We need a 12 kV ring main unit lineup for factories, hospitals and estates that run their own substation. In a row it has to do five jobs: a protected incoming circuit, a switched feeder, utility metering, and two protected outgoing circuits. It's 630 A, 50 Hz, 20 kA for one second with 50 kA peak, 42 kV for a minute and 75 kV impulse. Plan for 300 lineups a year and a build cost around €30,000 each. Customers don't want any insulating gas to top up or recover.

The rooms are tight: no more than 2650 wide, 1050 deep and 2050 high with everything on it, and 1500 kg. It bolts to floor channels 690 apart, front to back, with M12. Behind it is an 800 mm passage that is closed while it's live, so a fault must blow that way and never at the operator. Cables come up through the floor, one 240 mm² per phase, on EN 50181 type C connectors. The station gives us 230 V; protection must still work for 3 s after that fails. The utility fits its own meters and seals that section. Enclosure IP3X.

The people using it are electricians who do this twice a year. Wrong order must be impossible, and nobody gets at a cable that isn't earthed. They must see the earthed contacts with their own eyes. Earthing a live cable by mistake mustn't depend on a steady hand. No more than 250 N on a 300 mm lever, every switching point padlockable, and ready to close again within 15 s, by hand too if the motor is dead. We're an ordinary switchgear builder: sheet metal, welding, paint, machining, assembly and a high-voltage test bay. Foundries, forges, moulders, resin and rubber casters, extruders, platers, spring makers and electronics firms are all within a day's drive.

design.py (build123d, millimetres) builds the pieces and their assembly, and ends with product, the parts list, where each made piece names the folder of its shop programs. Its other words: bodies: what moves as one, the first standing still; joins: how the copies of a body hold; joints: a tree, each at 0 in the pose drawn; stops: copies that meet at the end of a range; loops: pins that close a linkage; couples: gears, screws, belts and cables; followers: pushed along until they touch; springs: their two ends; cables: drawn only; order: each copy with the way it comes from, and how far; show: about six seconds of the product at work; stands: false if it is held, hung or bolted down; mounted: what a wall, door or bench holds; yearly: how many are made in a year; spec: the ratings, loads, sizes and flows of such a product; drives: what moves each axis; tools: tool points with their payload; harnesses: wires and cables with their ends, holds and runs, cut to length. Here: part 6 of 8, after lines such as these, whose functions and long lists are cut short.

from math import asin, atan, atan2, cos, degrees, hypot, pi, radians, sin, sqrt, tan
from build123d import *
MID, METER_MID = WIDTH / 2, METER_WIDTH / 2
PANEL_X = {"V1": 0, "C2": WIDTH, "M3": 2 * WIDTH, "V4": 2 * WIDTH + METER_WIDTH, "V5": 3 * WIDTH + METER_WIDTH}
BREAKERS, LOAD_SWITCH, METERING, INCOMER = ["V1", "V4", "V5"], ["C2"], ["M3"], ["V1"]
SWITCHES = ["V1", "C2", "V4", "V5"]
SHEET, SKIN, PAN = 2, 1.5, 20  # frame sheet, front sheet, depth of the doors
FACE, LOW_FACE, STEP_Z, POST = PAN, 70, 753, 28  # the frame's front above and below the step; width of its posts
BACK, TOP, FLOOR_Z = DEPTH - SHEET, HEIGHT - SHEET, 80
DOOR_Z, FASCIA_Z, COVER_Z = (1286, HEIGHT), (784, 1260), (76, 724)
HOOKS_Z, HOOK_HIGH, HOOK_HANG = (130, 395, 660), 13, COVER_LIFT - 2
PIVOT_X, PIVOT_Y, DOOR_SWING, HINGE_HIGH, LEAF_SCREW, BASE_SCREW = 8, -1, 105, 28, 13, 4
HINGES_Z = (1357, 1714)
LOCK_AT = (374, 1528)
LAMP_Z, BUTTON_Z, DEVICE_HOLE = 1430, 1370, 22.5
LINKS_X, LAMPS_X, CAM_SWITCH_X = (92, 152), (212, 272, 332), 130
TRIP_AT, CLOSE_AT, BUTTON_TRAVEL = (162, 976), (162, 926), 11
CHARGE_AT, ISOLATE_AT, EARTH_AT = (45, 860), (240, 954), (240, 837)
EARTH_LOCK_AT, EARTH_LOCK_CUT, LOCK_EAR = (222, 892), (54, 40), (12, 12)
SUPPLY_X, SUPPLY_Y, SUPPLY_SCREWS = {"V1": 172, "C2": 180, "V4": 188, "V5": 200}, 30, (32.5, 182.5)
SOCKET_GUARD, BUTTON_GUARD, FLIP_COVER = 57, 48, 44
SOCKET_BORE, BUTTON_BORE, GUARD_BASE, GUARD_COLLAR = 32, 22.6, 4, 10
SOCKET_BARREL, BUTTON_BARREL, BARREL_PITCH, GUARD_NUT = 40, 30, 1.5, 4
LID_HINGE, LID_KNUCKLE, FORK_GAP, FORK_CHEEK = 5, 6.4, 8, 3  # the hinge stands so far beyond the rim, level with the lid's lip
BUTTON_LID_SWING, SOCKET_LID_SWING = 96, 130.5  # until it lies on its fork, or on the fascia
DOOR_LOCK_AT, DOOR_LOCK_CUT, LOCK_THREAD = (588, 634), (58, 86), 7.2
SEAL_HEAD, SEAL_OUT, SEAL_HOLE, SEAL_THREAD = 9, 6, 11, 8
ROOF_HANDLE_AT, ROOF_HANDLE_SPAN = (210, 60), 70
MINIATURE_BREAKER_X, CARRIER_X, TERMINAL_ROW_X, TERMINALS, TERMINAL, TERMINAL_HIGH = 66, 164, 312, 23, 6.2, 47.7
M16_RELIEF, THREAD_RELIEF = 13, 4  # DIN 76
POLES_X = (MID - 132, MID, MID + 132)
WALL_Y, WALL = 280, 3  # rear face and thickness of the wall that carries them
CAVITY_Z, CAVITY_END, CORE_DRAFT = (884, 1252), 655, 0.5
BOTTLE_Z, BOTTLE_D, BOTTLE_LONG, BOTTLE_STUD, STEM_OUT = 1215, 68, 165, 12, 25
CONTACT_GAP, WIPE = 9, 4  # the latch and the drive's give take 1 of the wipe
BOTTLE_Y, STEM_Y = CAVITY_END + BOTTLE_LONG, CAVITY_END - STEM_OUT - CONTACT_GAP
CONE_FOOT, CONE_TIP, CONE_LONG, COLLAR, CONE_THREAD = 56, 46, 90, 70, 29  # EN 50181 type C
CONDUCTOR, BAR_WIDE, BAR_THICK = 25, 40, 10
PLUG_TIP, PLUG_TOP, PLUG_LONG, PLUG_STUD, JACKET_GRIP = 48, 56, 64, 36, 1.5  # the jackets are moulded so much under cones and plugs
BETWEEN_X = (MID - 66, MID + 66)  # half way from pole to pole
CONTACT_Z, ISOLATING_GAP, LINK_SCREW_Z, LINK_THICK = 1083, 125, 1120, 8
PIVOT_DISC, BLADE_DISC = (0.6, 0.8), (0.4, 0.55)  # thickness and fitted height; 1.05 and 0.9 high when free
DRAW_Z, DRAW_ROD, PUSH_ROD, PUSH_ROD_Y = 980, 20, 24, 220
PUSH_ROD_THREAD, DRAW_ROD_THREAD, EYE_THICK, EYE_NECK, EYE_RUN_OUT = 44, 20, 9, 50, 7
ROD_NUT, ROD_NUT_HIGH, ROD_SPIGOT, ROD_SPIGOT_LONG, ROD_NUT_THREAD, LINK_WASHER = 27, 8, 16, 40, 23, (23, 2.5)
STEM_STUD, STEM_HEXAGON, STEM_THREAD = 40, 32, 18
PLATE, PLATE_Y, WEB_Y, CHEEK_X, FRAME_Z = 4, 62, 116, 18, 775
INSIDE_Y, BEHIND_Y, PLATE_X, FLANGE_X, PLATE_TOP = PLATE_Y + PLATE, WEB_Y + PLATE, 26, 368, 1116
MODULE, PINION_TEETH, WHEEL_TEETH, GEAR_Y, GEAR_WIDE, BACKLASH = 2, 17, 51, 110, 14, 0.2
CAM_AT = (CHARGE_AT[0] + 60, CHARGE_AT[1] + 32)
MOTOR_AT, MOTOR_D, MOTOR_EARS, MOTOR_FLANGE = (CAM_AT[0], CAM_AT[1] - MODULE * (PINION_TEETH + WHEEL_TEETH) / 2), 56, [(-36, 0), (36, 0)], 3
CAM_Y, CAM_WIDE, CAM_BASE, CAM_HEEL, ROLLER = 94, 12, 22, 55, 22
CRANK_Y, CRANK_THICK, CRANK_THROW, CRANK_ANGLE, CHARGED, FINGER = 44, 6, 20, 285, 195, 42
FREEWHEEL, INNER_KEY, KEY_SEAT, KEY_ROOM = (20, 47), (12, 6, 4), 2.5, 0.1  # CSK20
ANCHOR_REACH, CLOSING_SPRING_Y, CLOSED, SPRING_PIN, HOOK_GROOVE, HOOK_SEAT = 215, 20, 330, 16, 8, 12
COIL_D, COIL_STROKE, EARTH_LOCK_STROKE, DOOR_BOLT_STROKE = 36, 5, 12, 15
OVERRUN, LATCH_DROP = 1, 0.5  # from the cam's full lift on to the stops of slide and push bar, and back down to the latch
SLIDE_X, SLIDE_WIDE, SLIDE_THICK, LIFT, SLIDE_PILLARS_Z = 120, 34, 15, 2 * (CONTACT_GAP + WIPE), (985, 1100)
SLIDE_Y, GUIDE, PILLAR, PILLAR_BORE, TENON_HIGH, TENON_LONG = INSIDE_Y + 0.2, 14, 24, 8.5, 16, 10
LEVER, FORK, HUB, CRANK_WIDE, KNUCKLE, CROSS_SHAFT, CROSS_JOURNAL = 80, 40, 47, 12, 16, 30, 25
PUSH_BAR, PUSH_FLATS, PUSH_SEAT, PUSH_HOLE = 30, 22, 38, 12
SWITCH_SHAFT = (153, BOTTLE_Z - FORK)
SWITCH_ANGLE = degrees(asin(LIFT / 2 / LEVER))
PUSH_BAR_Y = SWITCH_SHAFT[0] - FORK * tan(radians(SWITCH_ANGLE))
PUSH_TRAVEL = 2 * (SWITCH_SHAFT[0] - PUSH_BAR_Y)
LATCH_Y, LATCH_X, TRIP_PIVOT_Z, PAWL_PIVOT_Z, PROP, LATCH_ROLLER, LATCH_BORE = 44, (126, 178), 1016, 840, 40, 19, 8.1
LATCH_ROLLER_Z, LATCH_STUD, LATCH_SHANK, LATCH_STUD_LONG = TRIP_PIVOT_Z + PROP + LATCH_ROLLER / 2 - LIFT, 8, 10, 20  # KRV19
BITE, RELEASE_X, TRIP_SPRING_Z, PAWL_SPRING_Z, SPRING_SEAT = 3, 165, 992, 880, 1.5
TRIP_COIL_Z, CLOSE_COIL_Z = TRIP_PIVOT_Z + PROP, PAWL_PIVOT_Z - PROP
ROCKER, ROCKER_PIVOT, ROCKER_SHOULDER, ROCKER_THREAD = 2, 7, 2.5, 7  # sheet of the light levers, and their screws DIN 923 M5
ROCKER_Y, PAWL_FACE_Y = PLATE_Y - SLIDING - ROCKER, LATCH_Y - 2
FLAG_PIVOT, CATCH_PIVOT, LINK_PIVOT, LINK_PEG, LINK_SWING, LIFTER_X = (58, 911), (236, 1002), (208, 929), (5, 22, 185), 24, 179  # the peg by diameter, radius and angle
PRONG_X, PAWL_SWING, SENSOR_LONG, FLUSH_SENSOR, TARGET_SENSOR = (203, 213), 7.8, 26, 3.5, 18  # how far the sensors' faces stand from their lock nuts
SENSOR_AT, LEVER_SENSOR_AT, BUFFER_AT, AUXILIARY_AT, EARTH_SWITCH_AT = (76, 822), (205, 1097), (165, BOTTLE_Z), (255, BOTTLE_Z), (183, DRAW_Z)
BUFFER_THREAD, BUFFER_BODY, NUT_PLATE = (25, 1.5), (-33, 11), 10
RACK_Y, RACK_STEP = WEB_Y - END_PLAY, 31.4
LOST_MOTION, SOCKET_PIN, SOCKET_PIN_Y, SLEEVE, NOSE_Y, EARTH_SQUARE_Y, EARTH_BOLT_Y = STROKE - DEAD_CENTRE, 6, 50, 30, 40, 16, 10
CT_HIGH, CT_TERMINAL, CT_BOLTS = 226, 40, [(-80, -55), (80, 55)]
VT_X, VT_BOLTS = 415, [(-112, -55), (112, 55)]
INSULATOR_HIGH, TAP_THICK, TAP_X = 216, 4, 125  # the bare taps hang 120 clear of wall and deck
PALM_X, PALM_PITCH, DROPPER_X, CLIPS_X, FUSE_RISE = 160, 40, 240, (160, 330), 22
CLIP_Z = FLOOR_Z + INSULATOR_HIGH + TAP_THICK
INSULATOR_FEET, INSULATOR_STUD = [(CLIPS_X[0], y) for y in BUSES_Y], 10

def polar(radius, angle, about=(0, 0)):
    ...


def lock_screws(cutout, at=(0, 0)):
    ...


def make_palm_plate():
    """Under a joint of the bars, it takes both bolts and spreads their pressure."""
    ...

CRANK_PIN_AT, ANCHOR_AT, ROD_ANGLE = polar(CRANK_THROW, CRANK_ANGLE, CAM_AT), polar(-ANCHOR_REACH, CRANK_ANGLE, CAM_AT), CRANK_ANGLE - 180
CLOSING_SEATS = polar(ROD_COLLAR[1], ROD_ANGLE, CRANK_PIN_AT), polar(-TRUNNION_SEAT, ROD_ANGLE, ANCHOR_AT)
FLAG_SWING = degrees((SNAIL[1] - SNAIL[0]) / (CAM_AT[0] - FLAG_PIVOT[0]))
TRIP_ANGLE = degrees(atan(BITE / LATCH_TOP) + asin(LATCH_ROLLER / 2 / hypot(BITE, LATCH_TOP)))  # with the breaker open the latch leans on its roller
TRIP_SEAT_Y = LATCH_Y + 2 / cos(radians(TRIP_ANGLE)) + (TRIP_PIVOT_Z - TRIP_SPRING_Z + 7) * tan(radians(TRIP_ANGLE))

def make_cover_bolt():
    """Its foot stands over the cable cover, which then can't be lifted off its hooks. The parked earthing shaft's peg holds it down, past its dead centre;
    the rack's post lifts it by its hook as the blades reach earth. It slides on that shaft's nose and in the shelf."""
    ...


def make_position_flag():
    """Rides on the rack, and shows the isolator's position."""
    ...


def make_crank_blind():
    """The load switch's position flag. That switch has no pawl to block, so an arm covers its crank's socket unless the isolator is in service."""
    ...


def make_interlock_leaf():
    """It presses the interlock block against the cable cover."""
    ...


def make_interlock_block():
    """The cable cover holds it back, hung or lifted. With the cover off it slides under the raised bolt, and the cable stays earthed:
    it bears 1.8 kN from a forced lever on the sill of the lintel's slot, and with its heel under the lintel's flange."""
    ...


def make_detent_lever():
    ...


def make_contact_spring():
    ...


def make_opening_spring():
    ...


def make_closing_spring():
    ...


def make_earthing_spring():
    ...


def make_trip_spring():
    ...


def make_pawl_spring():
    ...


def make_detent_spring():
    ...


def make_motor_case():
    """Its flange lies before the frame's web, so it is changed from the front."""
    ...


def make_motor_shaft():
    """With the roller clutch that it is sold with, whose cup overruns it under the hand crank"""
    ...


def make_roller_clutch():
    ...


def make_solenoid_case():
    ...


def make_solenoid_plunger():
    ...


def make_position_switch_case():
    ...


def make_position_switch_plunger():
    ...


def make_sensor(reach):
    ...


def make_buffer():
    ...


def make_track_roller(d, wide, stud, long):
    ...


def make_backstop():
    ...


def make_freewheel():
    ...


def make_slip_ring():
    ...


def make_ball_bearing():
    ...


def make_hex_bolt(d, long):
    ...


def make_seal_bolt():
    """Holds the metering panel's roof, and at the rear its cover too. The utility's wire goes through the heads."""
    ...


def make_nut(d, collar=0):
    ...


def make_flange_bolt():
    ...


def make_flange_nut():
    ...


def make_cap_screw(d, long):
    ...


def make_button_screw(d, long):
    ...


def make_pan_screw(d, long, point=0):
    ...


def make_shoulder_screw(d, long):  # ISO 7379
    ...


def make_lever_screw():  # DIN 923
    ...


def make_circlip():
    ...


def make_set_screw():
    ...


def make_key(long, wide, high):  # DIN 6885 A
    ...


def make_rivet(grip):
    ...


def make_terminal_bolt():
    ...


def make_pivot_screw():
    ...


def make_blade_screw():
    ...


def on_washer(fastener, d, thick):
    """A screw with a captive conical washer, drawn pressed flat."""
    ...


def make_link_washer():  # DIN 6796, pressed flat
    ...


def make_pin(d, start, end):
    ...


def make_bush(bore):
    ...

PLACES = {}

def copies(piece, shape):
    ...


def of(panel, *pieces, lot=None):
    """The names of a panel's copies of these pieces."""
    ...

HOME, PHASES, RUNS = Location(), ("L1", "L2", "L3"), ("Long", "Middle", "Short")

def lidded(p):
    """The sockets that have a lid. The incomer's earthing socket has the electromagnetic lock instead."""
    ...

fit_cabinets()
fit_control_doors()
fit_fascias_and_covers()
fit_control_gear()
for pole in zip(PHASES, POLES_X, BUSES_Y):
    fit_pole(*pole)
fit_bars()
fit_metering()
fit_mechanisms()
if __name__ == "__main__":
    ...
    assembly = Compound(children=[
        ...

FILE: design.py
        *copies("Cover bolt", make_cover_bolt()),  # Cover bolt
        *copies("Position flag", make_position_flag()),  # Position flag
        *copies("Crank blind", make_crank_blind()),  # Crank blind
        *copies("Detent lever", make_detent_lever()),  # Detent lever
        *copies("Interlock leaf", make_interlock_leaf()),  # Interlock leaf
        *copies("Interlock block", make_interlock_block()),  # Interlock block
        *copies("Contact spring", make_contact_spring()),  # Contact spring
        *copies("Opening spring", make_opening_spring()),  # Opening spring
        *copies("Closing spring", make_closing_spring()),  # Closing spring
        *copies("Earthing spring", make_earthing_spring()),  # Earthing spring
        *copies("Trip spring", make_trip_spring()),  # Trip spring
        *copies("Pawl spring", make_pawl_spring()),  # Pawl spring
        *copies("Detent spring", make_detent_spring()),  # Detent spring
        *copies("Motor case", make_motor_case()),  # Motor case
        *copies("Motor shaft", make_motor_shaft()),  # Motor shaft
        *copies("Solenoid case", make_solenoid_case()),  # Solenoid case
        *copies("Solenoid plunger", make_solenoid_plunger()),  # Solenoid plunger
        *copies("Position switch case", make_position_switch_case()),  # Position switch case
        *copies("Position switch plunger", make_position_switch_plunger()),  # Position switch plunger
        *copies("Charge sensor", make_sensor(FLUSH_SENSOR)),  # Charge sensor
        *copies("Lever sensor", make_sensor(FLUSH_SENSOR)),  # Lever sensor
        *copies("Service sensor", make_sensor(TARGET_SENSOR)),  # Service sensor
        *copies("Buffer", make_buffer()),  # Buffer
        *copies("Cam roller", make_track_roller(ROLLER, CAM_WIDE, 10, 14)),  # Cam roller
        *copies("Latch roller", make_track_roller(LATCH_ROLLER, 11, LATCH_STUD, LATCH_STUD_LONG)),  # Latch roller
        *copies("Roller nut", make_nut(LATCH_STUD)),  # Roller nut
        *copies("Lever screw", make_lever_screw()),  # Lever screw
        *copies("Circlip", make_circlip()),  # Circlip
        *copies("Freewheel", make_freewheel()),  # Freewheel
        *copies("Backstop", make_backstop()),  # Backstop
        *copies("Ball bearing", make_ball_bearing()),  # Ball bearing
        *copies("Bush 25", make_bush(25)),  # Bush 25
        *copies("Roller clutch", make_roller_clutch()),  # Roller clutch
        *copies("Shaft key", make_key(*INNER_KEY)),  # Shaft key
        *copies("Slip ring", make_slip_ring()),  # Slip ring
        *copies("Set screw", make_set_screw()),  # Set screw
        *copies("Shoulder screw", make_shoulder_screw(10, 16)),  # Shoulder screw
        *copies("Pivot screw", make_pivot_screw()),  # Pivot screw
        *copies("Link washer", make_link_washer()),  # Link washer
        *copies("Palm plate", make_palm_plate()),  # Palm plate
        *copies("Terminal bolt", make_terminal_bolt()),  # Terminal bolt
        *copies("Rivet", make_rivet(2 * SHEET)),  # Rivet
        *copies("Long rivet", make_rivet(SHEET + WALL)),  # Long rivet
        *copies("Tapping screw", make_pan_screw(4.8, 13, 3.8)),  # Tapping screw
        *copies("Hinge screw", make_pan_screw(5, 6)),  # Hinge screw
        *copies("Supply screw", make_pan_screw(4, 6)),  # Supply screw
        *copies("Screw M4x8", make_pan_screw(4, 8)),  # Screw M4x8
        *copies("Cleat screw", make_pan_screw(6.3, 80, 5)),  # Cleat screw
        *copies("Screw M5x12", make_button_screw(5, 12)),  # Screw M5x12
        *copies("Motor screw", make_button_screw(5, 8)),  # Motor screw
        *copies("Rod screw", make_cap_screw(8, 30)),  # Rod screw
        *copies("Contact screw", on_washer(make_cap_screw(10, 25), 18, 2.5)),  # Contact screw
        *copies("Blade screw", make_blade_screw()),  # Blade screw
        *copies("Bolt M6x12", on_washer(make_hex_bolt(6, 12), 14, 1.6)),  # Bolt M6x12
        *copies("Bolt M8x20", make_hex_bolt(8, 20)),  # Bolt M8x20
        *copies("Roof bolt", make_button_screw(8, 12)),  # Roof bolt
        *copies("Seal bolt", make_seal_bolt()),  # Seal bolt
        *copies("Flange bolt", make_flange_bolt()),  # Flange bolt
        *copies("Flange nut", make_flange_nut()),  # Flange nut
        *copies("Bolt M8x70", make_hex_bolt(8, 70)),  # Bolt M8x70
        *copies("Comb bolt", on_washer(make_hex_bolt(10, 20), *LINK_WASHER)),  # Comb bolt
        *copies("Pole bolt", on_washer(make_hex_bolt(10, 30), *LINK_WASHER)),  # Pole bolt
        *copies("Palm bolt", on_washer(make_hex_bolt(12, 40), 29, 3)),  # Palm bolt
        *copies("Earth bolt", on_washer(make_hex_bolt(10, 30), *LINK_WASHER)),  # Earth bolt
        *copies("Earth nut", make_nut(10)),  # Earth nut
        *copies("Stem nut", make_nut(10, 3)),  # Stem nut
        *copies("Blade pin", make_pin(8, 0, 24)),  # Blade pin
        *copies("Socket pin", make_pin(SOCKET_PIN, 0, SLEEVE)),  # Socket pin
        *copies("Latch pin", make_pin(8, 0, 60)),  # Latch pin
    ])


# ---------------------------------------------------------------- pieces

def made(material, finish, **more):
    return {"material": material, "finish": finish, **more}


def bought(name, material, finish, grams, *threads):
    return {"bought": name, "material": material, "finish": finish, "grams": grams, **({"threads": list(threads)} if threads else {})}


def thread(d, pitch, start, end, at=(0, 0), male=False):
    return {"male": male, "d": d, "pitch": pitch, "from": [*at, start], "to": [*at, end]}


def hinge_thread(x, start, end):
    return {"male": False, "d": 5, "pitch": 0.8, "from": [x, start, 0], "to": [x, end, 0]}


def lock_threads(cutout):
    return [thread(4, 0.7, 0, LOCK_THREAD, at) for at in lock_screws(cutout)]


GALVANISED, PAINTED = made("galvanised steel DX51D", "zinc steel"), made("steel DC01", "#e9ecef paint")
PLATED, STRUCTURAL = made("mild steel S235", "zinc steel"), made("structural steel S355", "zinc steel")
WEARING = made("wear steel 450 HB", "zinc steel")
TOUGH, HARD, SPRING = made("steel C45", "zinc steel"), made("alloy steel 42CrMo4", "blackened steel"), made("spring steel", "blackened steel")
COPPER, SILVERED, EPOXY = made("copper ETP", "copper"), made("copper ETP", "silver"), made("cast epoxy", "#4a4c52 plastic")
BARREL = thread(22, 1.5, 0, -14, male=True)
SOCKET_THREAD, BUTTON_THREAD = (thread(d, BARREL_PITCH, -SKIN, -SKIN - GUARD_NUT, male=True) for d in (SOCKET_BARREL, BUTTON_BARREL))
ROD_BUTTON, DOOR_BUTTON = "mechanical push button 30 mm with rod and padlockable lid, spring return, stroke 11", "push button 22 mm with clear flip cover, momentary, 1 NO"
ORANGE = "#f5814a plastic"

PIECES = {
    "Left wall": GALVANISED,
    "Right wall": GALVANISED,
    "Floor pan": GALVANISED,
    "Cable box": GALVANISED,
    "Nut strip": made("stainless steel 304", "stainless steel"),
    "Lintel": GALVANISED,
    "Pole wall": GALVANISED,
    "Control box": GALVANISED,
    "Roof": GALVANISED,
    "Rear cover": GALVANISED,
    "Metering left wall": GALVANISED,
    "Metering right wall": GALVANISED,
    "Metering floor": GALVANISED,
    "Floor beam": GALVANISED,
    "Meter box": GALVANISED,
    "Transformer deck": GALVANISED,
    "Metering roof": GALVANISED,
    "Metering rear cover": GALVANISED,
    "Flap guard": GALVANISED,
    "Left end sheet": GALVANISED,
    "Right end sheet": GALVANISED,
    "Breaker door": PAINTED,
    "Switch door": PAINTED,
    "Meter door": PAINTED,
    "Transformer door": PAINTED,
    "Incomer fascia": PAINTED,
    "Switch fascia": PAINTED,
    "Breaker fascia": PAINTED,
    "Cable cover": PAINTED,
    "Hook strip": PAINTED,
    "Cover handle": made("ABS", "#666b7c plastic"),
    "Header plate": made("acrylic", "#d8304a plastic"),
    "Metering header plate": made("acrylic", "#d8304a plastic"),
    "Warning plate": made("PET", "#f2c22e plastic"),
    "Grille pane": made("PC", "clear"),
    "Meter pane": made("soda-lime glass", "clear"),
    "Port bezel": made("ABS", "chrome"),
    "Port pane": made("PC", "clear"),
    "Socket guard": made("PC", ORANGE),
    "Button guard": bought(ROD_BUTTON, "PC", ORANGE, 15, BUTTON_THREAD),
    "Trip button": bought(ROD_BUTTON, "acetal (POM)", "#e8465a plastic", 9),
    "Close button": bought(ROD_BUTTON, "acetal (POM)", "#3f8f5c plastic", 9),
    "Meter board": made("G10 laminate", "#8a8240 plastic"),
    "Meter rail": GALVANISED,
    "Hinge base": bought("cabinet hinge 28 mm with 105 degree stop", "zinc", "black paint", 25, hinge_thread(BASE_SCREW, FACE - PIVOT_Y, 15)),
    "Hinge leaf": bought("cabinet hinge 28 mm with 105 degree stop", "zinc", "black paint", 20, hinge_thread(LEAF_SCREW, -PIVOT_Y, -4.2)),
    "Relay": bought("protection relay 24 V 8 W, 175 x 239", "aluminium with boards", "#d9dae4 paint", 2500),
    "Relay screen": bought("protection relay 24 V 8 W, 175 x 239", "glass", "#48688a plastic", 25),
    "Ammeter": bought("panel meter 72 x 72, 24 V 2 W", "PC V0 with boards", "#868c9a plastic", 113),
    "Ammeter screen": bought("panel meter 72 x 72, 24 V 2 W", "PC", "#3a2c38 plastic", 3),
    "Humidity controller": bought("panel humidity controller 48 x 48 with built-in sensor, 24 V 2 W", "PC V0 with boards", "#4a94d8 plastic", 120),
    "Trip link": bought("isolating link for trip circuits, snap-in, 10 A", "PC V0", "white plastic", 20),
    "Voltage indicator": bought("voltage presence indicator 12 kV, cut-out 92 x 44", "PC V0 with boards", "#505664 plastic", 150),
    "Fault indicator": bought("cable fault indicator, cut-out 92 x 44", "PC V0 with boards", "black plastic", 180),
    "Red lamp": bought("signal lamp 22 mm, LED, 24 V, red", "PC", "#dc2848 plastic", 17, BARREL),
    "Green lamp": bought("signal lamp 22 mm, LED, 24 V, green", "PC", "#2aa884 plastic", 17, BARREL),
    "Yellow lamp": bought("signal lamp 22 mm, LED, 24 V, yellow", "PC", "#f4b83c plastic", 17, BARREL),
    "Device nut": bought("ring nut M22 x 1.5 for panel devices", "PA6", "black plastic", 2, thread(22, 1.5, 0, 5)),
    "Push button body": bought(DOOR_BUTTON, "PA66 and zinc", "#dfe2e6 plastic", 34, BARREL),
    "Green cap": bought(DOOR_BUTTON, "PC", "#1f9470 plastic", 2.5),
    "Red cap": bought(DOOR_BUTTON, "PC", "#b83048 plastic", 2.5),
    "Cam switch body": bought("rotary cam switch 10 A, 3 positions, plate 48 x 48, 22 mm fixing", "PA6", "#eef0f2 plastic", 80, BARREL),
    "Cam switch knob": bought("rotary cam switch 10 A, 3 positions, plate 48 x 48, 22 mm fixing", "PA6", "black plastic", 8),
    "Selector body": bought("selector switch 22 mm, 2 positions, maintained", "PA66 and zinc", "chrome", 34, BARREL),
    "Selector knob": bought("selector switch 22 mm, 2 positions, maintained", "PA6", "black plastic", 5),
    "Lock housing": bought("quarter-turn cam lock, oval, snap-in, cam 32", "PA6-GF30", "#34363a plastic", 20),
    "Lock cam": bought("quarter-turn cam lock, oval, snap-in, cam 32", "steel", "zinc steel", 28),
    "Flush lock housing": bought("flush cabinet cam lock 25 x 84, barrel M22, cam 48", "zinc", "chrome", 110, BARREL),
    "Flush lock cam": bought("flush cabinet cam lock 25 x 84, barrel M22, cam 48", "steel", "zinc steel", 34),
    "Door lock case": bought("electromagnetic door lock 24 V 5 W, 68 x 96", "zinc", "#c4c6cc paint", 450, *lock_threads(DOOR_LOCK_CUT)),
    "Door lock bolt": bought("electromagnetic door lock 24 V 5 W, 68 x 96", "steel", "zinc steel", 65),
    "Earth lock case": bought("electromagnetic earthing lock 24 V 5 W, 62 x 50", "zinc", "#b8bccc paint", 220, *lock_threads(EARTH_LOCK_CUT)),
    "Earth lock bolt": bought("electromagnetic earthing lock 24 V 5 W, 62 x 50", "steel", "zinc steel", 20),
    "Power supply": bought("enclosed power supply 230 V to 24 V 500 W with 5 F supercapacitor back-up, 215 x 125 x 64", "aluminium", "#8a949e paint", 1250, *[thread(4, 0.7, 0, 6, (0, y)) for y in SUPPLY_SCREWS]),
    "Roof handle": bought("bow handle 7 x 70, tapped M4", "aluminium", "white paint", 11, *[thread(4, 0.7, 0, 9, (side * ROOF_HANDLE_SPAN / 2, 0)) for side in (-1, 1)]),
    "Loom bracket": GALVANISED,
    "Heater": bought("self-adhesive silicone heater mat 24 V 50 W, 200 x 100, with thermostat, thermal fuse and tabs 4.8", "silicone", "#c8502c rubber", 55),
    "Wall grommet": {**bought("rubber grommet for a 30 mm hole, 30 x 24, 4 mm panel", "rubber", "black rubber", 5), "flexible": True},
    "DIN rail": bought("DIN rail EN 60715 35 x 7.5, 360 long", "steel", "zinc steel", 125),
    "Miniature breaker": bought("circuit breaker 2-pole C6 400 V", "PA6-GF30 V0", "light grey plastic", 135),
    "Terminal row": bought(f"row of {TERMINALS} rail terminals 4 mm2 32 A, with bridges and earth terminals", "PA6-GF30 V0", "light grey plastic", 180),
    "Board carrier": bought("rail carrier for boards 72 wide, 150 long", "PVC", "green plastic", 100),
    "Control board": made("FR4", "green plastic"),
    "Wire duct": bought("slotted wiring duct 40 x 60, self-adhesive, 270 long", "PVC", "grey plastic", 90),
    "Test block": bought("metering test terminal block, 13 ways", "PC V0 and brass", "black plastic", 380),
    "Grommet": {**bought("rubber grommet for a 30 mm hole, 30 x 24, 2 mm panel", "rubber", "black rubber", 4), "flexible": True},
    "Pole L1": EPOXY,
    "Pole L2": EPOXY,
    "Pole L3": EPOXY,
    "Riser L1": COPPER,
    "Riser L2": COPPER,
    "Riser L3": COPPER,
    "Bus stem": SILVERED,
    "Cable conductor": SILVERED,
    "Service contact": SILVERED,
    "Earth contact": SILVERED,
    "Flexible link": made("laminated busbar copper", "copper"),
    "Insert bar": made("aluminium 6061-T6", "aluminium"),
    "Sensing tube": made("aluminium A380", "aluminium"),
    "Interrupter bottle": bought("vacuum interrupter for embedding, 12 kV 630 A 20 kA, fixed stud M12, stem with M10 stud", "ceramic and stainless", "white", 1352, thread(BOTTLE_STUD, 1.75, 0, -BAR_THICK, male=True)),
    "Interrupter stem": bought("vacuum interrupter for embedding, 12 kV 630 A 20 kA, fixed stud M12, stem with M10 stud", "silver-plated copper", "silver", 205, thread(10, 1.5, BOTTLE_LONG + STEM_OUT, BOTTLE_LONG + STEM_OUT + 30, male=True)),
    "Push rod": made("pultruded GRP", "#c9c27a plastic", threads=[thread(16, 2, 0, PUSH_ROD_THREAD)]),
    "Rod nut": TOUGH,
    "Spring stem": made("steel C45", "zinc steel", threads=[thread(16, 2, -THREAD_RELIEF, -STEM_STUD, male=True)]),
    "Hinge block": SILVERED,
    "Blade": SILVERED,
    "Tapped blade": SILVERED,
    "Draw rod": made("pultruded GRP", "#c9c27a plastic"),
    "Pole gasket": made("rubber EPDM", "black rubber"),
    "Pole cover": made("PC", "clear"),
    "Long busbar": COPPER,
    "Middle busbar": COPPER,
    "Short busbar": COPPER,
    "Long bus jacket": made("silicone HTV", "black rubber"),
    "Middle bus jacket": made("silicone HTV", "black rubber"),
    "Short bus jacket": made("silicone HTV", "black rubber"),
    "Bus plug": bought("screened insulating plug 12 kV 630 A, with stud M16 and conical washer", "cast epoxy on a steel insert", "#4a4c52 plastic", 480, thread(16, 2, 0, -PLUG_STUD, male=True)),
    "Wall plate": made("GPO-3 laminate", "#a8352c plastic"),
    "Earth comb": COPPER,
    "Earth dropper": COPPER,
    "Earth bar": COPPER,
    "Metering earth bar": COPPER,
    "Terminated cable": bought("screened T connector 12 kV 630 A type C on 1 x 240 mm2 cable", "copper, XLPE and EPDM", "black plastic", 4300, thread(16, 2, CONE_LONG + 1, CONE_LONG - 24, male=True)),
    "Rear cleat": made("PA6-GF30", "black plastic"),
    "Front cleat": made("PA6-GF30", "black plastic"),
    "Feeder transformer": bought("three-phase ring current transformer 600/5 with sensor windings, windows 73", "cast resin, steel and copper", "#7a3a2a plastic", 4500, *[thread(8, 1.25, 0, 22, (x - MID, 0)) for x in BETWEEN_X]),
    "Current transformer": bought("block current transformer 12 kV 600/5, class 0.2S", "cast resin, steel and copper", "#7a3a2a plastic", 18000, *[thread(12, 1.75, CT_HIGH, CT_HIGH - 26, (side * CT_TERMINAL, 0)) for side in (-1, 1)]),
    "Voltage transformer": bought("single-pole voltage transformer 12 kV, 10000/100 V, class 0.2, with 4 A secondary fuse", "cast resin, steel and copper", "#7a3a2a plastic", 21000, thread(8, 1.25, CLIP_Z - FLOOR_Z, CLIP_Z - FLOOR_Z - 22, (CLIPS_X[1] - VT_X, 0))),
    "Post insulator": bought("post insulator 12 kV with capacitive tap, 216 high, stud and thread M8", "cast epoxy", "#7a3a2a plastic", 1100, thread(8, 1.25, 0, -INSULATOR_STUD, male=True), thread(8, 1.25, INSULATOR_HIGH, INSULATOR_HIGH - 22)),
    "Metering bar": COPPER,
    "Through link": COPPER,
    "Voltage tap": COPPER,
    "Fuse clip": made("phosphor bronze", "silver", flexible=True),
    "Fuse": bought("voltage transformer fuse 12 kV 0.5 A, 25 x 195", "porcelain", "white", 220),
    "Mechanism frame": STRUCTURAL,
    "Nut plate": STRUCTURAL,
    "Front plate": STRUCTURAL,
    "Pillar": made("bronze CuSn12", "bronze"),
    "Cross shaft": STRUCTURAL,
    "Switch crank": WEARING,
    "Switch arm": WEARING,
    "Isolator crank": WEARING,
    "Isolator fork": WEARING,
    "Push bar": TOUGH,
    "Draw bar": TOUGH,
    "Closing slide": WEARING,
    "Slide post": STRUCTURAL,
    "Shutter": STRUCTURAL,
    "Cam shaft": HARD,
    "Closing cam": HARD,
    "Charging wheel": HARD,
    "Pinion": HARD,
    "Charging shaft": HARD,
    "Isolating shaft": HARD,
    "Earthing shaft": HARD,
    "Earthing socket": HARD,
    "Toggle crank": HARD,
    "Spring crank": HARD,
    "Anchor pin": TOUGH,
    "Spring rod": HARD,
    "Spring trunnion": TOUGH,
    "Charge flag": made("mild steel S235", "yellow zinc steel"),
    "Lever catch": PLATED,
    "Close link": PLATED,
    "Latch clevis": STRUCTURAL,
    "Trip latch": HARD,
    "Closing pawl": HARD,
    "Rack": WEARING,
    "Rack post": STRUCTURAL,
    "Cover bolt": STRUCTURAL,
    "Position flag": PLATED,
    "Crank blind": PLATED,
    "Detent lever": HARD,
    "Interlock leaf": made("stainless spring steel 301", "stainless steel", flexible=True),
    "Interlock block": made("stainless steel 304", "stainless steel"),
    "Contact spring": SPRING,
    "Opening spring": SPRING,
    "Closing spring": SPRING,
    "Earthing spring": SPRING,
    "Trip spring": SPRING,
    "Pawl spring": SPRING,
    "Detent spring": SPRING,
    "Palm plate": made("stainless steel 304", "stainless steel"),
    "Socket lid": made("PC", "clear"),
    "Button lid": bought(ROD_BUTTON, "PC", "clear", 9),
    "Flip cover": bought(DOOR_BUTTON, "PC", "clear", 8),
    "Motor case": bought("spring-charging planetary gear motor 24 V 53 W, 30 rpm, 10 N m, front flange, roller clutch 20 x 26 on its output", "steel and zinc", "steel", 1700),
    "Motor shaft": bought("spring-charging planetary gear motor 24 V 53 W, 30 rpm, 10 N m, front flange, roller clutch 20 x 26 on its output", "steel C45", "steel", 55),
    "Solenoid case": bought("tubular push solenoid 36 x 42, 24 V, 180 W impulse, 120 N, stroke 5, nose M16, with diode", "steel and copper", "blackened steel", 280, thread(16, 1, 0, 8, male=True)),
    "Solenoid plunger": bought("tubular push solenoid 36 x 42, 24 V, 180 W impulse, 120 N, stroke 5, nose M16, with diode", "steel", "steel", 9),
    "Position switch case": bought("plunger limit switch, bush M12, 2 NO + 2 NC, 10 A", "PBT", "black plastic", 45, thread(12, 1, 0, 8, male=True)),
    "Position switch plunger": bought("plunger limit switch, bush M12, 2 NO + 2 NC, 10 A", "steel", "steel", 5),

    "Charge sensor": bought("inductive sensor M12 x 26, 24 V, range 4, flush, with lock nut", "brass", "nickel", 20, thread(12, 1, 0, -FLUSH_SENSOR, male=True)),
    "Lever sensor": bought("inductive sensor M12 x 26, 24 V, range 4, flush, with lock nut", "brass", "nickel", 20, thread(12, 1, 0, -FLUSH_SENSOR, male=True)),
    "Service sensor": bought("inductive sensor M12 x 26, 24 V, range 4, flush, with lock nut", "brass", "nickel", 20, thread(12, 1, 0, -TARGET_SENSOR, male=True)),
    "Buffer": bought("short hydraulic shock absorber M25 x 1.5, stroke 8, 19 J, with lock nut", "steel", "blackened steel", 130, thread(*BUFFER_THREAD, 0, BUFFER_BODY[0], male=True)),
    "Cam roller": bought("needle track roller 22 x 12, stud M10", "bearing steel", "steel", 45, thread(10, 1, 0, -14, male=True)),
    "Latch roller": bought("full-complement needle track roller KRV19, 19 x 11, stud M8, 8 kN static", "bearing steel", "steel", 31, thread(LATCH_STUD, 1.25, -LATCH_SHANK, -LATCH_STUD_LONG, male=True)),
    "Roller nut": {"bought": "ISO4032 M8"},
    "Lever screw": bought("slotted shoulder screw DIN 923, M5 x 2.5", "steel, class 5.8", "zinc steel", 3.7, thread(5, 0.8, 0, -ROCKER_THREAD, male=True)),
    "Circlip": {**bought("retaining ring DIN 471, 12 x 1", "spring steel", "blackened steel", 0.8), "flexible": True},
    "Freewheel": bought("one-way clutch CSK20P with a keyway, 20 x 47 x 14, 50 N m", "bearing steel", "steel", 110),
    "Backstop": bought("one-way ball bearing CSK20, 20 x 47 x 14, 50 N m", "bearing steel", "steel", 110),
    "Ball bearing": bought("ball bearing 6203-2RS NR with snap ring, 17 x 40 x 12", "bearing steel", "steel", 67),
    "Bush 25": bought("flanged sintered bush 25 x 32 x 20, flange 39 x 3.5", "sintered bronze", "bronze", 50),
    "Roller clutch": bought("drawn-cup roller clutch with bearings HFL1426, 14 x 20 x 26, 17 N m", "bearing steel", "steel", 20),
    "Shoulder screw": bought("shoulder screw 10 x 16, M8, ISO 7379, 12.9", "alloy steel 12.9", "blackened steel", 24, thread(8, 1.25, 0, -13, male=True)),
    "Pivot screw": bought("shoulder screw 8 x 20, M6, ISO 7379, 12.9, with five discs DIN 2093 B 16 in series, 410 N", "alloy steel 12.9", "blackened steel", 18.5, thread(6, 1, 0, -11, male=True)),
    "Link washer": bought("conical washer DIN 6796, 10.5 x 23 x 2.5", "spring steel", "zinc steel", 6.5),
    "Shaft key": bought("parallel key 6 x 4 x 12, DIN 6885-3 A", "steel C45", "steel", 2),
    "Slip ring": bought("torque-limiting tolerance ring 47 x 49 x 12, slips at 39 N m, within 20%", "spring steel", "steel", 8),
    "Set screw": {"bought": "ISO4026 M4x8"},
    "Socket nut": bought("lock nut M40 x 1.5, 46 across, 4 thick", "brass", "nickel", 20, thread(SOCKET_BARREL, BARREL_PITCH, 0, GUARD_NUT)),
    "Button nut": bought("ring nut M30 x 1.5 for panel devices", "zinc", "zinc steel", 11, thread(BUTTON_BARREL, BARREL_PITCH, 0, GUARD_NUT)),
    "Flush lock nut": bought("nut M22 x 1.5 for cabinet locks", "steel", "zinc steel", 10, thread(22, 1.5, 0, 5)),
    "Seal screw": bought("sealing screw M6 x 8 with cross-drilled head 9 x 26", "brass", "nickel", 15, thread(6, 1, 0, -SEAL_THREAD, male=True)),
    "Terminal bolt": bought("hexagon bolt M12 x 30, 8.8, with captive conical washer", "bolt steel 8.8", "zinc steel", 52, thread(12, 1.75, 0, -27, male=True)),
    "Rivet": {**bought("steel blind rivet 4.8 x 8, countersunk, grip 4", "mild steel", "zinc steel", 2), "set": True},
    "Long rivet": {**bought("steel blind rivet 4.8 x 10, countersunk, grip 5", "mild steel", "zinc steel", 2.3), "set": True},
    "Tapping screw": {"bought": "TAPPING 4.8x13"},
    "Hinge screw": {"bought": "ISO7045 M5x6"},
    "Supply screw": {"bought": "ISO7045 M4x6"},
    "Screw M4x8": {"bought": "ISO7045 M4x8"},
    "Cleat screw": {"bought": "TAPPING 6.3x80"},
    "Screw M5x12": {"bought": "ISO7380 M5x12"},
    "Motor screw": {"bought": "ISO7380 M5x8"},
    "Rod screw": {"bought": "ISO4762 M8x30"},
    "Contact screw": bought("socket head screw M10 x 25, 8.8, with captive conical washer", "bolt steel 8.8", "zinc steel", 31, thread(10, 1.5, 0, -22.5, male=True)),
    "Blade screw": bought("button head screw M8 x 25, 10.9, with captive disc DIN 2093 C 16, 155 N", "bolt steel 10.9", "zinc steel", 13, thread(8, 1.25, 0, BLADE_DISC[1] - 25, male=True)),
    "Bolt M6x12": bought("hexagon bolt M6 x 12, 8.8, with captive washer, ISO 10644", "bolt steel 8.8", "zinc steel", 6, thread(6, 1, 0, -10.4, male=True)),
    "Bolt M8x20": {"bought": "ISO4017 M8x20"},
    "Roof bolt": {"bought": "ISO7380 M8x12"},
    "Seal bolt": bought("hexagon bolt M8 x 12, 8.8, with cross-drilled head", "bolt steel 8.8", "zinc steel", 10.5, thread(8, 1.25, 0, -12, male=True)),
    "Flange bolt": bought("hex flange bolt M8 x 20, class 8.8, zinc plated, DIN 6921", "steel, class 8.8", "zinc steel", 17, thread(8, 1.25, 0, -20, male=True)),
    "Flange nut": bought("flange nut M8, class 8, zinc plated, DIN 6923", "steel, class 8", "zinc steel", 8, thread(8, 1.25, 0, 8)),
    "Bolt M8x70": {"bought": "ISO4017 M8x70"},
    "Comb bolt": bought("hexagon bolt M10 x 20, 8.8, with captive conical washer", "bolt steel 8.8", "zinc steel", 31, thread(10, 1.5, 0, -17.5, male=True)),
    "Pole bolt": bought("hexagon bolt M10 x 30, 8.8, with captive conical washer, zinc flake", "bolt steel 8.8", "zinc steel", 36, thread(10, 1.5, 0, -27.5, male=True)),
    "Palm bolt": bought("hexagon bolt M12 x 40, 8.8, with captive conical washer", "bolt steel 8.8", "zinc steel", 61, thread(12, 1.75, 0, -37, male=True)),
    "Earth bolt": bought("hexagon bolt M10 x 30, 8.8, with captive conical washer", "bolt steel 8.8", "zinc steel", 36, thread(10, 1.5, 0, -27.5, male=True)),
    "Earth nut": {"bought": "ISO4032 M10"},
    "Stem nut": {"bought": "ISO7040 M10"},
    "Blade pin": {"bought": "ISO2338 8x24"},
    "Socket pin": bought("grooved pin 6 x 30 with centre grooves, ISO 8742", "steel", "zinc steel", 6.5),
    "Latch pin": {"bought": "ISO2338 8x60"},
}


# ---------------------------------------------------------------- joins

def joins_of(p):
    joins = []

    def join(pieces, holders, how, lot=None):
        """Each copy of the pieces to its own holder."""
        held, holding = of(p, *pieces, lot=lot), of(p, *holders, lot=lot)
        joins.extend([copy, holding[k % len(holding)], how] for k, copy in enumerate(held))

    before = list(PANEL_X)[list(PANEL_X).index(p) - 1]
    joins.extend([grommet, *of(before, "Right wall", "Metering right wall"), "snap"] for grommet in of(p, "Wall grommet"))  # its lip springs out in the next panel
    join(["Loom bracket"], DOORS + ["Meter door", "Transformer door"], "weld")  # capacitor discharge
    if p in METERING:
        join(["Grommet"], ["Meter box"], "snap")
        join(["Floor beam"], ["Metering floor"], "weld")  # spot welds
        join(["Flap guard"], ["Metering rear cover"], "weld")  # spot welds
        for wall in ("Metering left wall", "Metering right wall"):
            join(["Metering floor", "Transformer deck", "Meter box"], [wall], "weld")  # spot welds along the flanges, while the shell is empty
        join(["Metering header plate", "Meter pane"], ["Meter door"], "glue")
        join(["Grille pane"], ["Transformer door"], "glue")
        join(["Voltage indicator"], ["Meter door"], "snap")
        joins.extend([clip, of(p, "Fuse")[k // 2], "clamp"] for k, clip in enumerate(of(p, "Fuse clip")))
        return joins
    join(["Lintel"], ["Cable box"], "weld")  # spot welds
    join(["Floor pan", "Control box"], ["Left wall"], "weld")  # spot welds along the flanges, before the switch unit goes in
    join(["DIN rail"], ["Control box"], "weld")  # spot welds
    join(["Nut strip"], ["Cable box"], "weld")  # MAG tacks
    join(["Interlock leaf"], ["Lintel"], "weld")  # spot welds
    join(["Interlock block"], ["Interlock leaf"], "weld")  # TIG stitches
    join(["Hook strip"], ["Cable cover"], "weld")  # TIG stitches
    join(["Warning plate", "Grille pane"], ["Cable cover"], "glue")
    join(["Header plate"], DOORS, "glue")
    join(["Ammeter screen"], ["Ammeter"], "glue")
    join(["Relay", "Ammeter", "Humidity controller", "Trip link", "Lock housing"], DOORS, "snap")
    join(["Voltage indicator", "Fault indicator"], FASCIAS, "snap")
    join(["Port bezel", "Port pane"], FASCIAS, "glue")  # two-part polyurethane
    join(["Miniature breaker", "Board carrier", "Terminal row"], ["DIN rail"], "snap")
    join(["Control board"], ["Board carrier"], "snap")
    join(["Wire duct"], ["Control box"], "glue")
    join(["Heater"], ["Cable box"], "glue")
    join(["Grommet"], ["Roof", "Control box", "Cable box"], "snap")
    for phase in PHASES:
        join(["Interrupter bottle", f"Riser {phase}", "Bus stem", "Cable conductor", "Service contact", "Insert bar", "Sensing tube"], [f"Pole {phase}"], "overmould", phase)
        join(["Bus stem"], [f"Riser {phase}"], "solder", phase)  # silver brazed by torch
        join(["Blade pin", "Rod nut", "Spring stem"], ["Draw rod", "Push rod", "Push rod"], "glue", phase)  # epoxy
        join(["Blade screw", "Pivot screw"], ["Tapped blade"], "glue", phase)  # thread lock
        join(["Rod nut", "Rod screw"], ["Interrupter stem", "Draw rod"], "glue", phase)  # thread lock
    join(["Pole gasket"], ["Pole cover"], "glue")
    join([f"{run} busbar" for run in RUNS], JACKETS, "overmould")
    jackets = of(SWITCHES[0], *JACKETS) if p in SWITCHES[:2] else of(SWITCHES[-1], *JACKETS[::-1])
    joins.extend([plug, jacket, "press"] for plug, jacket in zip(of(p, "Bus plug"), jackets))
    join(["Switch crank", "Isolator crank", "Switch arm", "Isolator fork"], ["Cross shaft"], "weld")  # MAG fillets
    join(["Slide post", "Rack post"], ["Closing slide", "Rack"], "weld")  # MAG plug welds
    join(["Latch clevis"], ["Front plate"], "weld")  # MAG fillets
    join(["Nut plate"], ["Mechanism frame"], "weld")  # MAG tacks
    join(["Bush 25"], ["Mechanism frame"], "press")
    join(["Backstop", "Ball bearing", "Motor shaft", "Roller clutch"], ["Nut plate", "Front plate", "Pinion"], "press")
    join(["Socket pin", "Toggle crank"], ["Earthing shaft"], "press")
    join(["Charging wheel", "Freewheel"], ["Slip ring"], "press")
    join(["Circlip"], ["Spring trunnion"], "snap")
    for screws, holders in ((["Bolt M8x70", "Shoulder screw"], ["Nut plate"]), (["Cam roller", "Latch roller"], ["Closing slide", "Roller nut"]),
                            (["Set screw"], ["Spring crank"]), (["Solenoid case"], ["Front plate"]), (["Position switch case"], ["Mechanism frame"]),
                            (["Screw M5x12"], ["Slide post", "Rack post"]), (["Motor screw"], ["Mechanism frame"])):
        join(screws, holders, "glue")  # thread lock
    join(["Closing cam", "Freewheel", "Spring crank"], ["Cam shaft"], "press")
    joins.extend([screw, *of(p, holder), "glue"] for lot, holder in (("plate", "Front plate"), ("pawl", "Closing pawl")) for screw in of(p, "Lever screw", lot=lot))  # thread lock
    join(["Latch pin"], ["Latch clevis"], "press")
    return joins


# ---------------------------------------------------------------- what moves

DOORS, FASCIAS, JACKETS = ["Breaker door", "Switch door"], ["Incomer fascia", "Switch fascia", "Breaker fascia"], [f"{run} bus jacket" for run in RUNS]
RIGHT, LEFT, REAR, FRONT, UP, DOWN = [1, 0, 0], [-1, 0, 0], [0, 1, 0], [0, -1, 0], [0, 0, 1], [0, 0, -1]
JOINTS, STOPS, LOOPS, COUPLES, FOLLOWERS, SPRINGS, DRIVES = [], [], [], [], [], [], []


def point(p, x, y, z):
    return [PANEL_X[p] + x, y, z]


def place_of(copy):
    piece, number = copy.rsplit("-", 1)
    return PLACES[piece][int(number) - 1]["place"]


def listed(vector):
    return [round(value, 2) + 0 for value in vector]


def named(p, body):
    return f"{p} {body}" if body else "frame"


def joint(p, body, kind, at, axis, travel=None, on=None, after=None, **more):
    """A joint has the name of the body that it moves."""
    JOINTS.append({"name": named(p, body), "type": kind, "on": named(p, on), "moves": named(p, body), "at": point(p, *at), "axis": axis, **more})
    if travel:
        JOINTS[-1]["range"] = travel
    if after:
        JOINTS[-1]["after"] = {named(p, other): value for other, value in after.items()}


def stop(p, body, at, *between):
    STOPS.append({"joint": named(p, body), "at": at, "between": list(between)})


def follower(p, body, between, toward):
    FOLLOWERS.append({"joint": named(p, body), "between": between, "toward": toward})


def pushed(p, body, between):
    FOLLOWERS.append({"joint": named(p, body), "between": between, "pushed": True})


def couple(p, follows, drive, ratio, *between):
    COUPLES.append({"follows": named(p, follows), "drive": named(p, drive), "ratio": ratio, "between": list(between)})


def pin_in_slot(p, slotted, pinned, at, along):
    LOOPS.append({"type": "slot", "between": [named(p, slotted), named(p, pinned)], "at": point(p, *at), "axis": RIGHT, "along": along})


def spring(p, copy, first, start, second, end):
    SPRINGS.append({"copy": copy, "from": [named(p, first), point(p, *start)], "to": [named(p, second), point(p, *end)]})


def deep(at, y):
    return at[0], y, at[1]


def door_motion(p, body, door, wall, heights, locks):
    joint(p, body, "hinge", (PIVOT_X, PIVOT_Y, heights[0]), DOWN, [0, DOOR_SWING], after=locks, holds_by="hand")
    stop(p, body, 0, *of(p, *door, wall))
    stop(p, body, DOOR_SWING, *of(p, *door), of(p, "Hinge base", lot=body)[0])


def lid_motion(p, body, lid, guard, outside, swing, lies_on=None, on=None):
    """Its pins are tight in their eyes, so a lid stays shut, or open while the lever is put on."""
    pair = of(p, lid, guard, lot=body)
    hinge = Pos(-PANEL_X[p], 0, 0) * place_of(pair[1]) * Pos(outside / 2 + LID_HINGE, 0, GUARD_BASE)
    joint(p, body, "hinge", listed(hinge.position), listed(hinge.y_axis.direction), [0, swing], on=on, holds_by=pair)
    stop(p, body, 0, *pair)
    stop(p, body, swing, pair[0], lies_on or pair[1])


def front_motion(p):
    door_motion(p, "door", DOORS, "Right wall", HINGES_Z, {"lock": 90})
    joint(p, "lock", "hinge", deep(LOCK_AT, 10), REAR, [0, 90], on="door", holds_by=of(p, "Lock cam", "Lock housing"))
    joint(p, "remote knob", "hinge", (CAM_SWITCH_X, 0, BUTTON_Z), FRONT, [0, 90], on="door", holds_by=of(p, "Cam switch knob", "Cam switch body"))
    for body, x in zip(("on key", "off key"), LAMPS_X):
        joint(p, body, "slide", (x, -8, BUTTON_Z), REAR, [0, 4], on="door", after={f"{body} cover": BUTTON_LID_SWING})  # the spring in its body returns it
        lid_motion(p, f"{body} cover", "Flip cover", "Push button body", FLIP_COVER, BUTTON_LID_SWING, on="door")
    for lid in lidded(p):
        lid_motion(p, lid, "Socket lid", "Socket guard", SOCKET_GUARD, SOCKET_LID_SWING, *of(p, *FASCIAS))
    lid_motion(p, "trip lid", "Button lid", "Button guard", BUTTON_GUARD, BUTTON_LID_SWING)
    if p in BREAKERS:
        lid_motion(p, "close lid", "Button lid", "Button guard", BUTTON_GUARD, BUTTON_LID_SWING)
        joint(p, "motor knob", "hinge", (LAMPS_X[2], 0, BUTTON_Z), FRONT, [0, 90], on="door", holds_by=of(p, "Selector knob", "Selector body"))
    joint(p, "cover", "slide", (MID, LOW_FACE, COVER_Z[0]), UP, [0, HOOK_HANG - 1], after={"rack": 2 * RACK_STEP}, lifts_off=True, holds_by="hand")  # as far as its hooks guide it
    stop(p, "cover", 0, of(p, "Hook strip")[0], *of(p, "Left wall"))


def release_motion(p, button, at, coil, coil_z):
    joint(p, button.lower(), "slide", deep(at, 0), REAR, [0, BUTTON_TRAVEL], holds_by="hand")
    joint(p, coil, "slide", (RELEASE_X, INSIDE_Y, coil_z), FRONT, [0, COIL_STROKE])
    DRIVES.append({"joint": named(p, coil), "by": of(p, "Solenoid case", "Solenoid plunger", lot=coil), "rated": 120, "peak": 120, "speed": 500})


def breaker_motion(p):
    ratio, slide_y = WHEEL_TEETH / PINION_TEETH, SLIDE_Y + SLIDE_THICK / 2
    joint(p, "cam", "hinge", deep(CAM_AT, CAM_Y), REAR, after={"close button": BUTTON_TRAVEL} if p in BREAKERS else None)  # it turns one way only, and waits on the pawl when charged
    DRIVES.append({"joint": named(p, "cam"), "by": of(p, "Motor case", "Motor shaft"), "rated": 28, "peak": 45, "speed": 50})
    joint(p, "trunnion", "hinge", deep(ANCHOR_AT, PLATE_Y), REAR)
    joint(p, "spring rod", "slide", deep(ANCHOR_AT, CLOSING_SPRING_Y), list(deep(polar(1, ROD_ANGLE), 0)), [0, 2 * CRANK_THROW], on="trunnion")
    LOOPS.append({"between": [named(p, "spring rod"), named(p, "cam")], "at": point(p, *deep(CRANK_PIN_AT, CLOSING_SPRING_Y)), "axis": REAR})
    spring(p, *of(p, "Closing spring"), "trunnion", deep(CLOSING_SEATS[1], CLOSING_SPRING_Y), "spring rod", deep(CLOSING_SEATS[0], CLOSING_SPRING_Y))
    joint(p, "charging shaft", "hinge", deep(CHARGE_AT, WEB_Y), REAR)  # turned forward, it takes its pinion along by the clutch
    for body, at in (("motor", MOTOR_AT), ("hand pinion", CHARGE_AT)):
        joint(p, body, "hinge", deep(at, WEB_Y), REAR)
        couple(p, body, "cam", -ratio, *of(p, "Pinion", lot=body), *of(p, "Charging wheel"))
    joint(p, "slide", "slide", (SLIDE_X, slide_y, SLIDE_PILLARS_Z[0]), UP, [0, LIFT + OVERRUN])
    follower(p, "slide", of(p, "Cam roller", "Closing cam"), -1)  # once the cam has passed, it stands on the trip latch until that is tipped
    for at in (0, LIFT + OVERRUN):
        stop(p, "slide", at, *of(p, "Closing slide"), of(p, "Pillar", lot="slide")[0])
    joint(p, "switch shaft", "hinge", (MID, *SWITCH_SHAFT), LEFT, [0, SWITCH_ANGLE + degrees(asin((LIFT / 2 + OVERRUN) / LEVER))])
    couple(p, "switch shaft", "slide", 2 * SWITCH_ANGLE / LIFT, *of(p, "Switch crank", "Closing slide"))  # finger and fork drive both ways, each as one tooth in its gap
    joint(p, "push bar", "slide", (MID, PUSH_BAR_Y, BOTTLE_Z), REAR, [0, PUSH_TRAVEL + OVERRUN])
    couple(p, "push bar", "switch shaft", PUSH_TRAVEL / 2 / SWITCH_ANGLE, *of(p, "Push bar", "Switch crank"))
    for at in (0, PUSH_TRAVEL + OVERRUN):
        stop(p, "push bar", at, *of(p, "Push bar", "Mechanism frame"))
    seat = PUSH_BAR_Y + PUSH_FLATS / 2
    spring(p, *of(p, "Opening spring"), "push bar", (BETWEEN_X[0], seat, BOTTLE_Z), None, (BETWEEN_X[0], WALL_Y - WALL, BOTTLE_Z))
    for phase, x in zip(PHASES, POLES_X):
        stem = f"stem {phase}"
        joint(p, stem, "slide", (x, CAVITY_END, BOTTLE_Z), REAR, [0, CONTACT_GAP])
        follower(p, stem, of(p, "Stem nut", lot=phase) + of(p, "Push bar"), 1)
        stop(p, stem, CONTACT_GAP, *of(p, "Interrupter stem", "Interrupter bottle", lot=phase))
        spring(p, *of(p, "Contact spring", lot=phase), "push bar", (x, seat, BOTTLE_Z), stem, (x, PUSH_ROD_Y - 4, BOTTLE_Z))
        spring(p, *of(p, "Flexible link", lot=phase), None, (x, CAVITY_END - LINK_THICK / 2, LINK_SCREW_Z - 16), stem, (x, STEM_Y - LINK_THICK / 2, BOTTLE_Z + 18))  # foils that bend and don't press
    joint(p, "auxiliary switch", "slide", deep(AUXILIARY_AT, WEB_Y), REAR, [-1, 3])
    follower(p, "auxiliary switch", [of(p, "Position switch plunger")[0], *of(p, "Push bar")], 1)
    release_motion(p, "Trip button", TRIP_AT, "trip coil", TRIP_COIL_Z)
    joint(p, "trip latch", "hinge", (RELEASE_X, LATCH_Y, TRIP_PIVOT_Z), LEFT, [-1, TRIP_ANGLE])
    follower(p, "trip latch", of(p, "Trip latch", "Latch roller", "Trip button") + of(p, "Solenoid plunger", lot="trip coil"), 1)
    spring(p, *of(p, "Trip spring"), None, (RELEASE_X, WEB_Y + SPRING_SEAT, TRIP_SPRING_Z), "trip latch", (RELEASE_X, TRIP_SEAT_Y, TRIP_SPRING_Z))
    if p in BREAKERS:
        release_motion(p, "Close button", CLOSE_AT, "close coil", CLOSE_COIL_Z)
        joint(p, "pawl", "hinge", (RELEASE_X, LATCH_Y, PAWL_PIVOT_Z), LEFT, [0, PAWL_SWING])
        follower(p, "pawl", of(p, "Close link", "Close button"), -1)
        follower(p, "close coil", of(p, "Solenoid plunger", lot="close coil") + of(p, "Closing pawl"), 1)
        joint(p, "close link", "hinge", deep(LINK_PIVOT, PAWL_FACE_Y - ROCKER / 2), REAR, [0, LINK_SWING], on="pawl")
        follower(p, "close link", of(p, "Close link", "Shutter"), -1)
        for at in (0, LINK_SWING):
            stop(p, "close link", at, *of(p, "Close link", "Closing pawl"))
        joint(p, "charge flag", "hinge", deep(FLAG_PIVOT, ROCKER_Y + ROCKER / 2), REAR, [-1, FLAG_SWING + 0.5])
        follower(p, "charge flag", of(p, "Charge flag", "Spring crank"), 1)
        spring(p, *of(p, "Pawl spring"), None, (RELEASE_X, WEB_Y + SPRING_SEAT, PAWL_SPRING_Z), "pawl", (RELEASE_X, LATCH_Y + 2, PAWL_SPRING_Z))
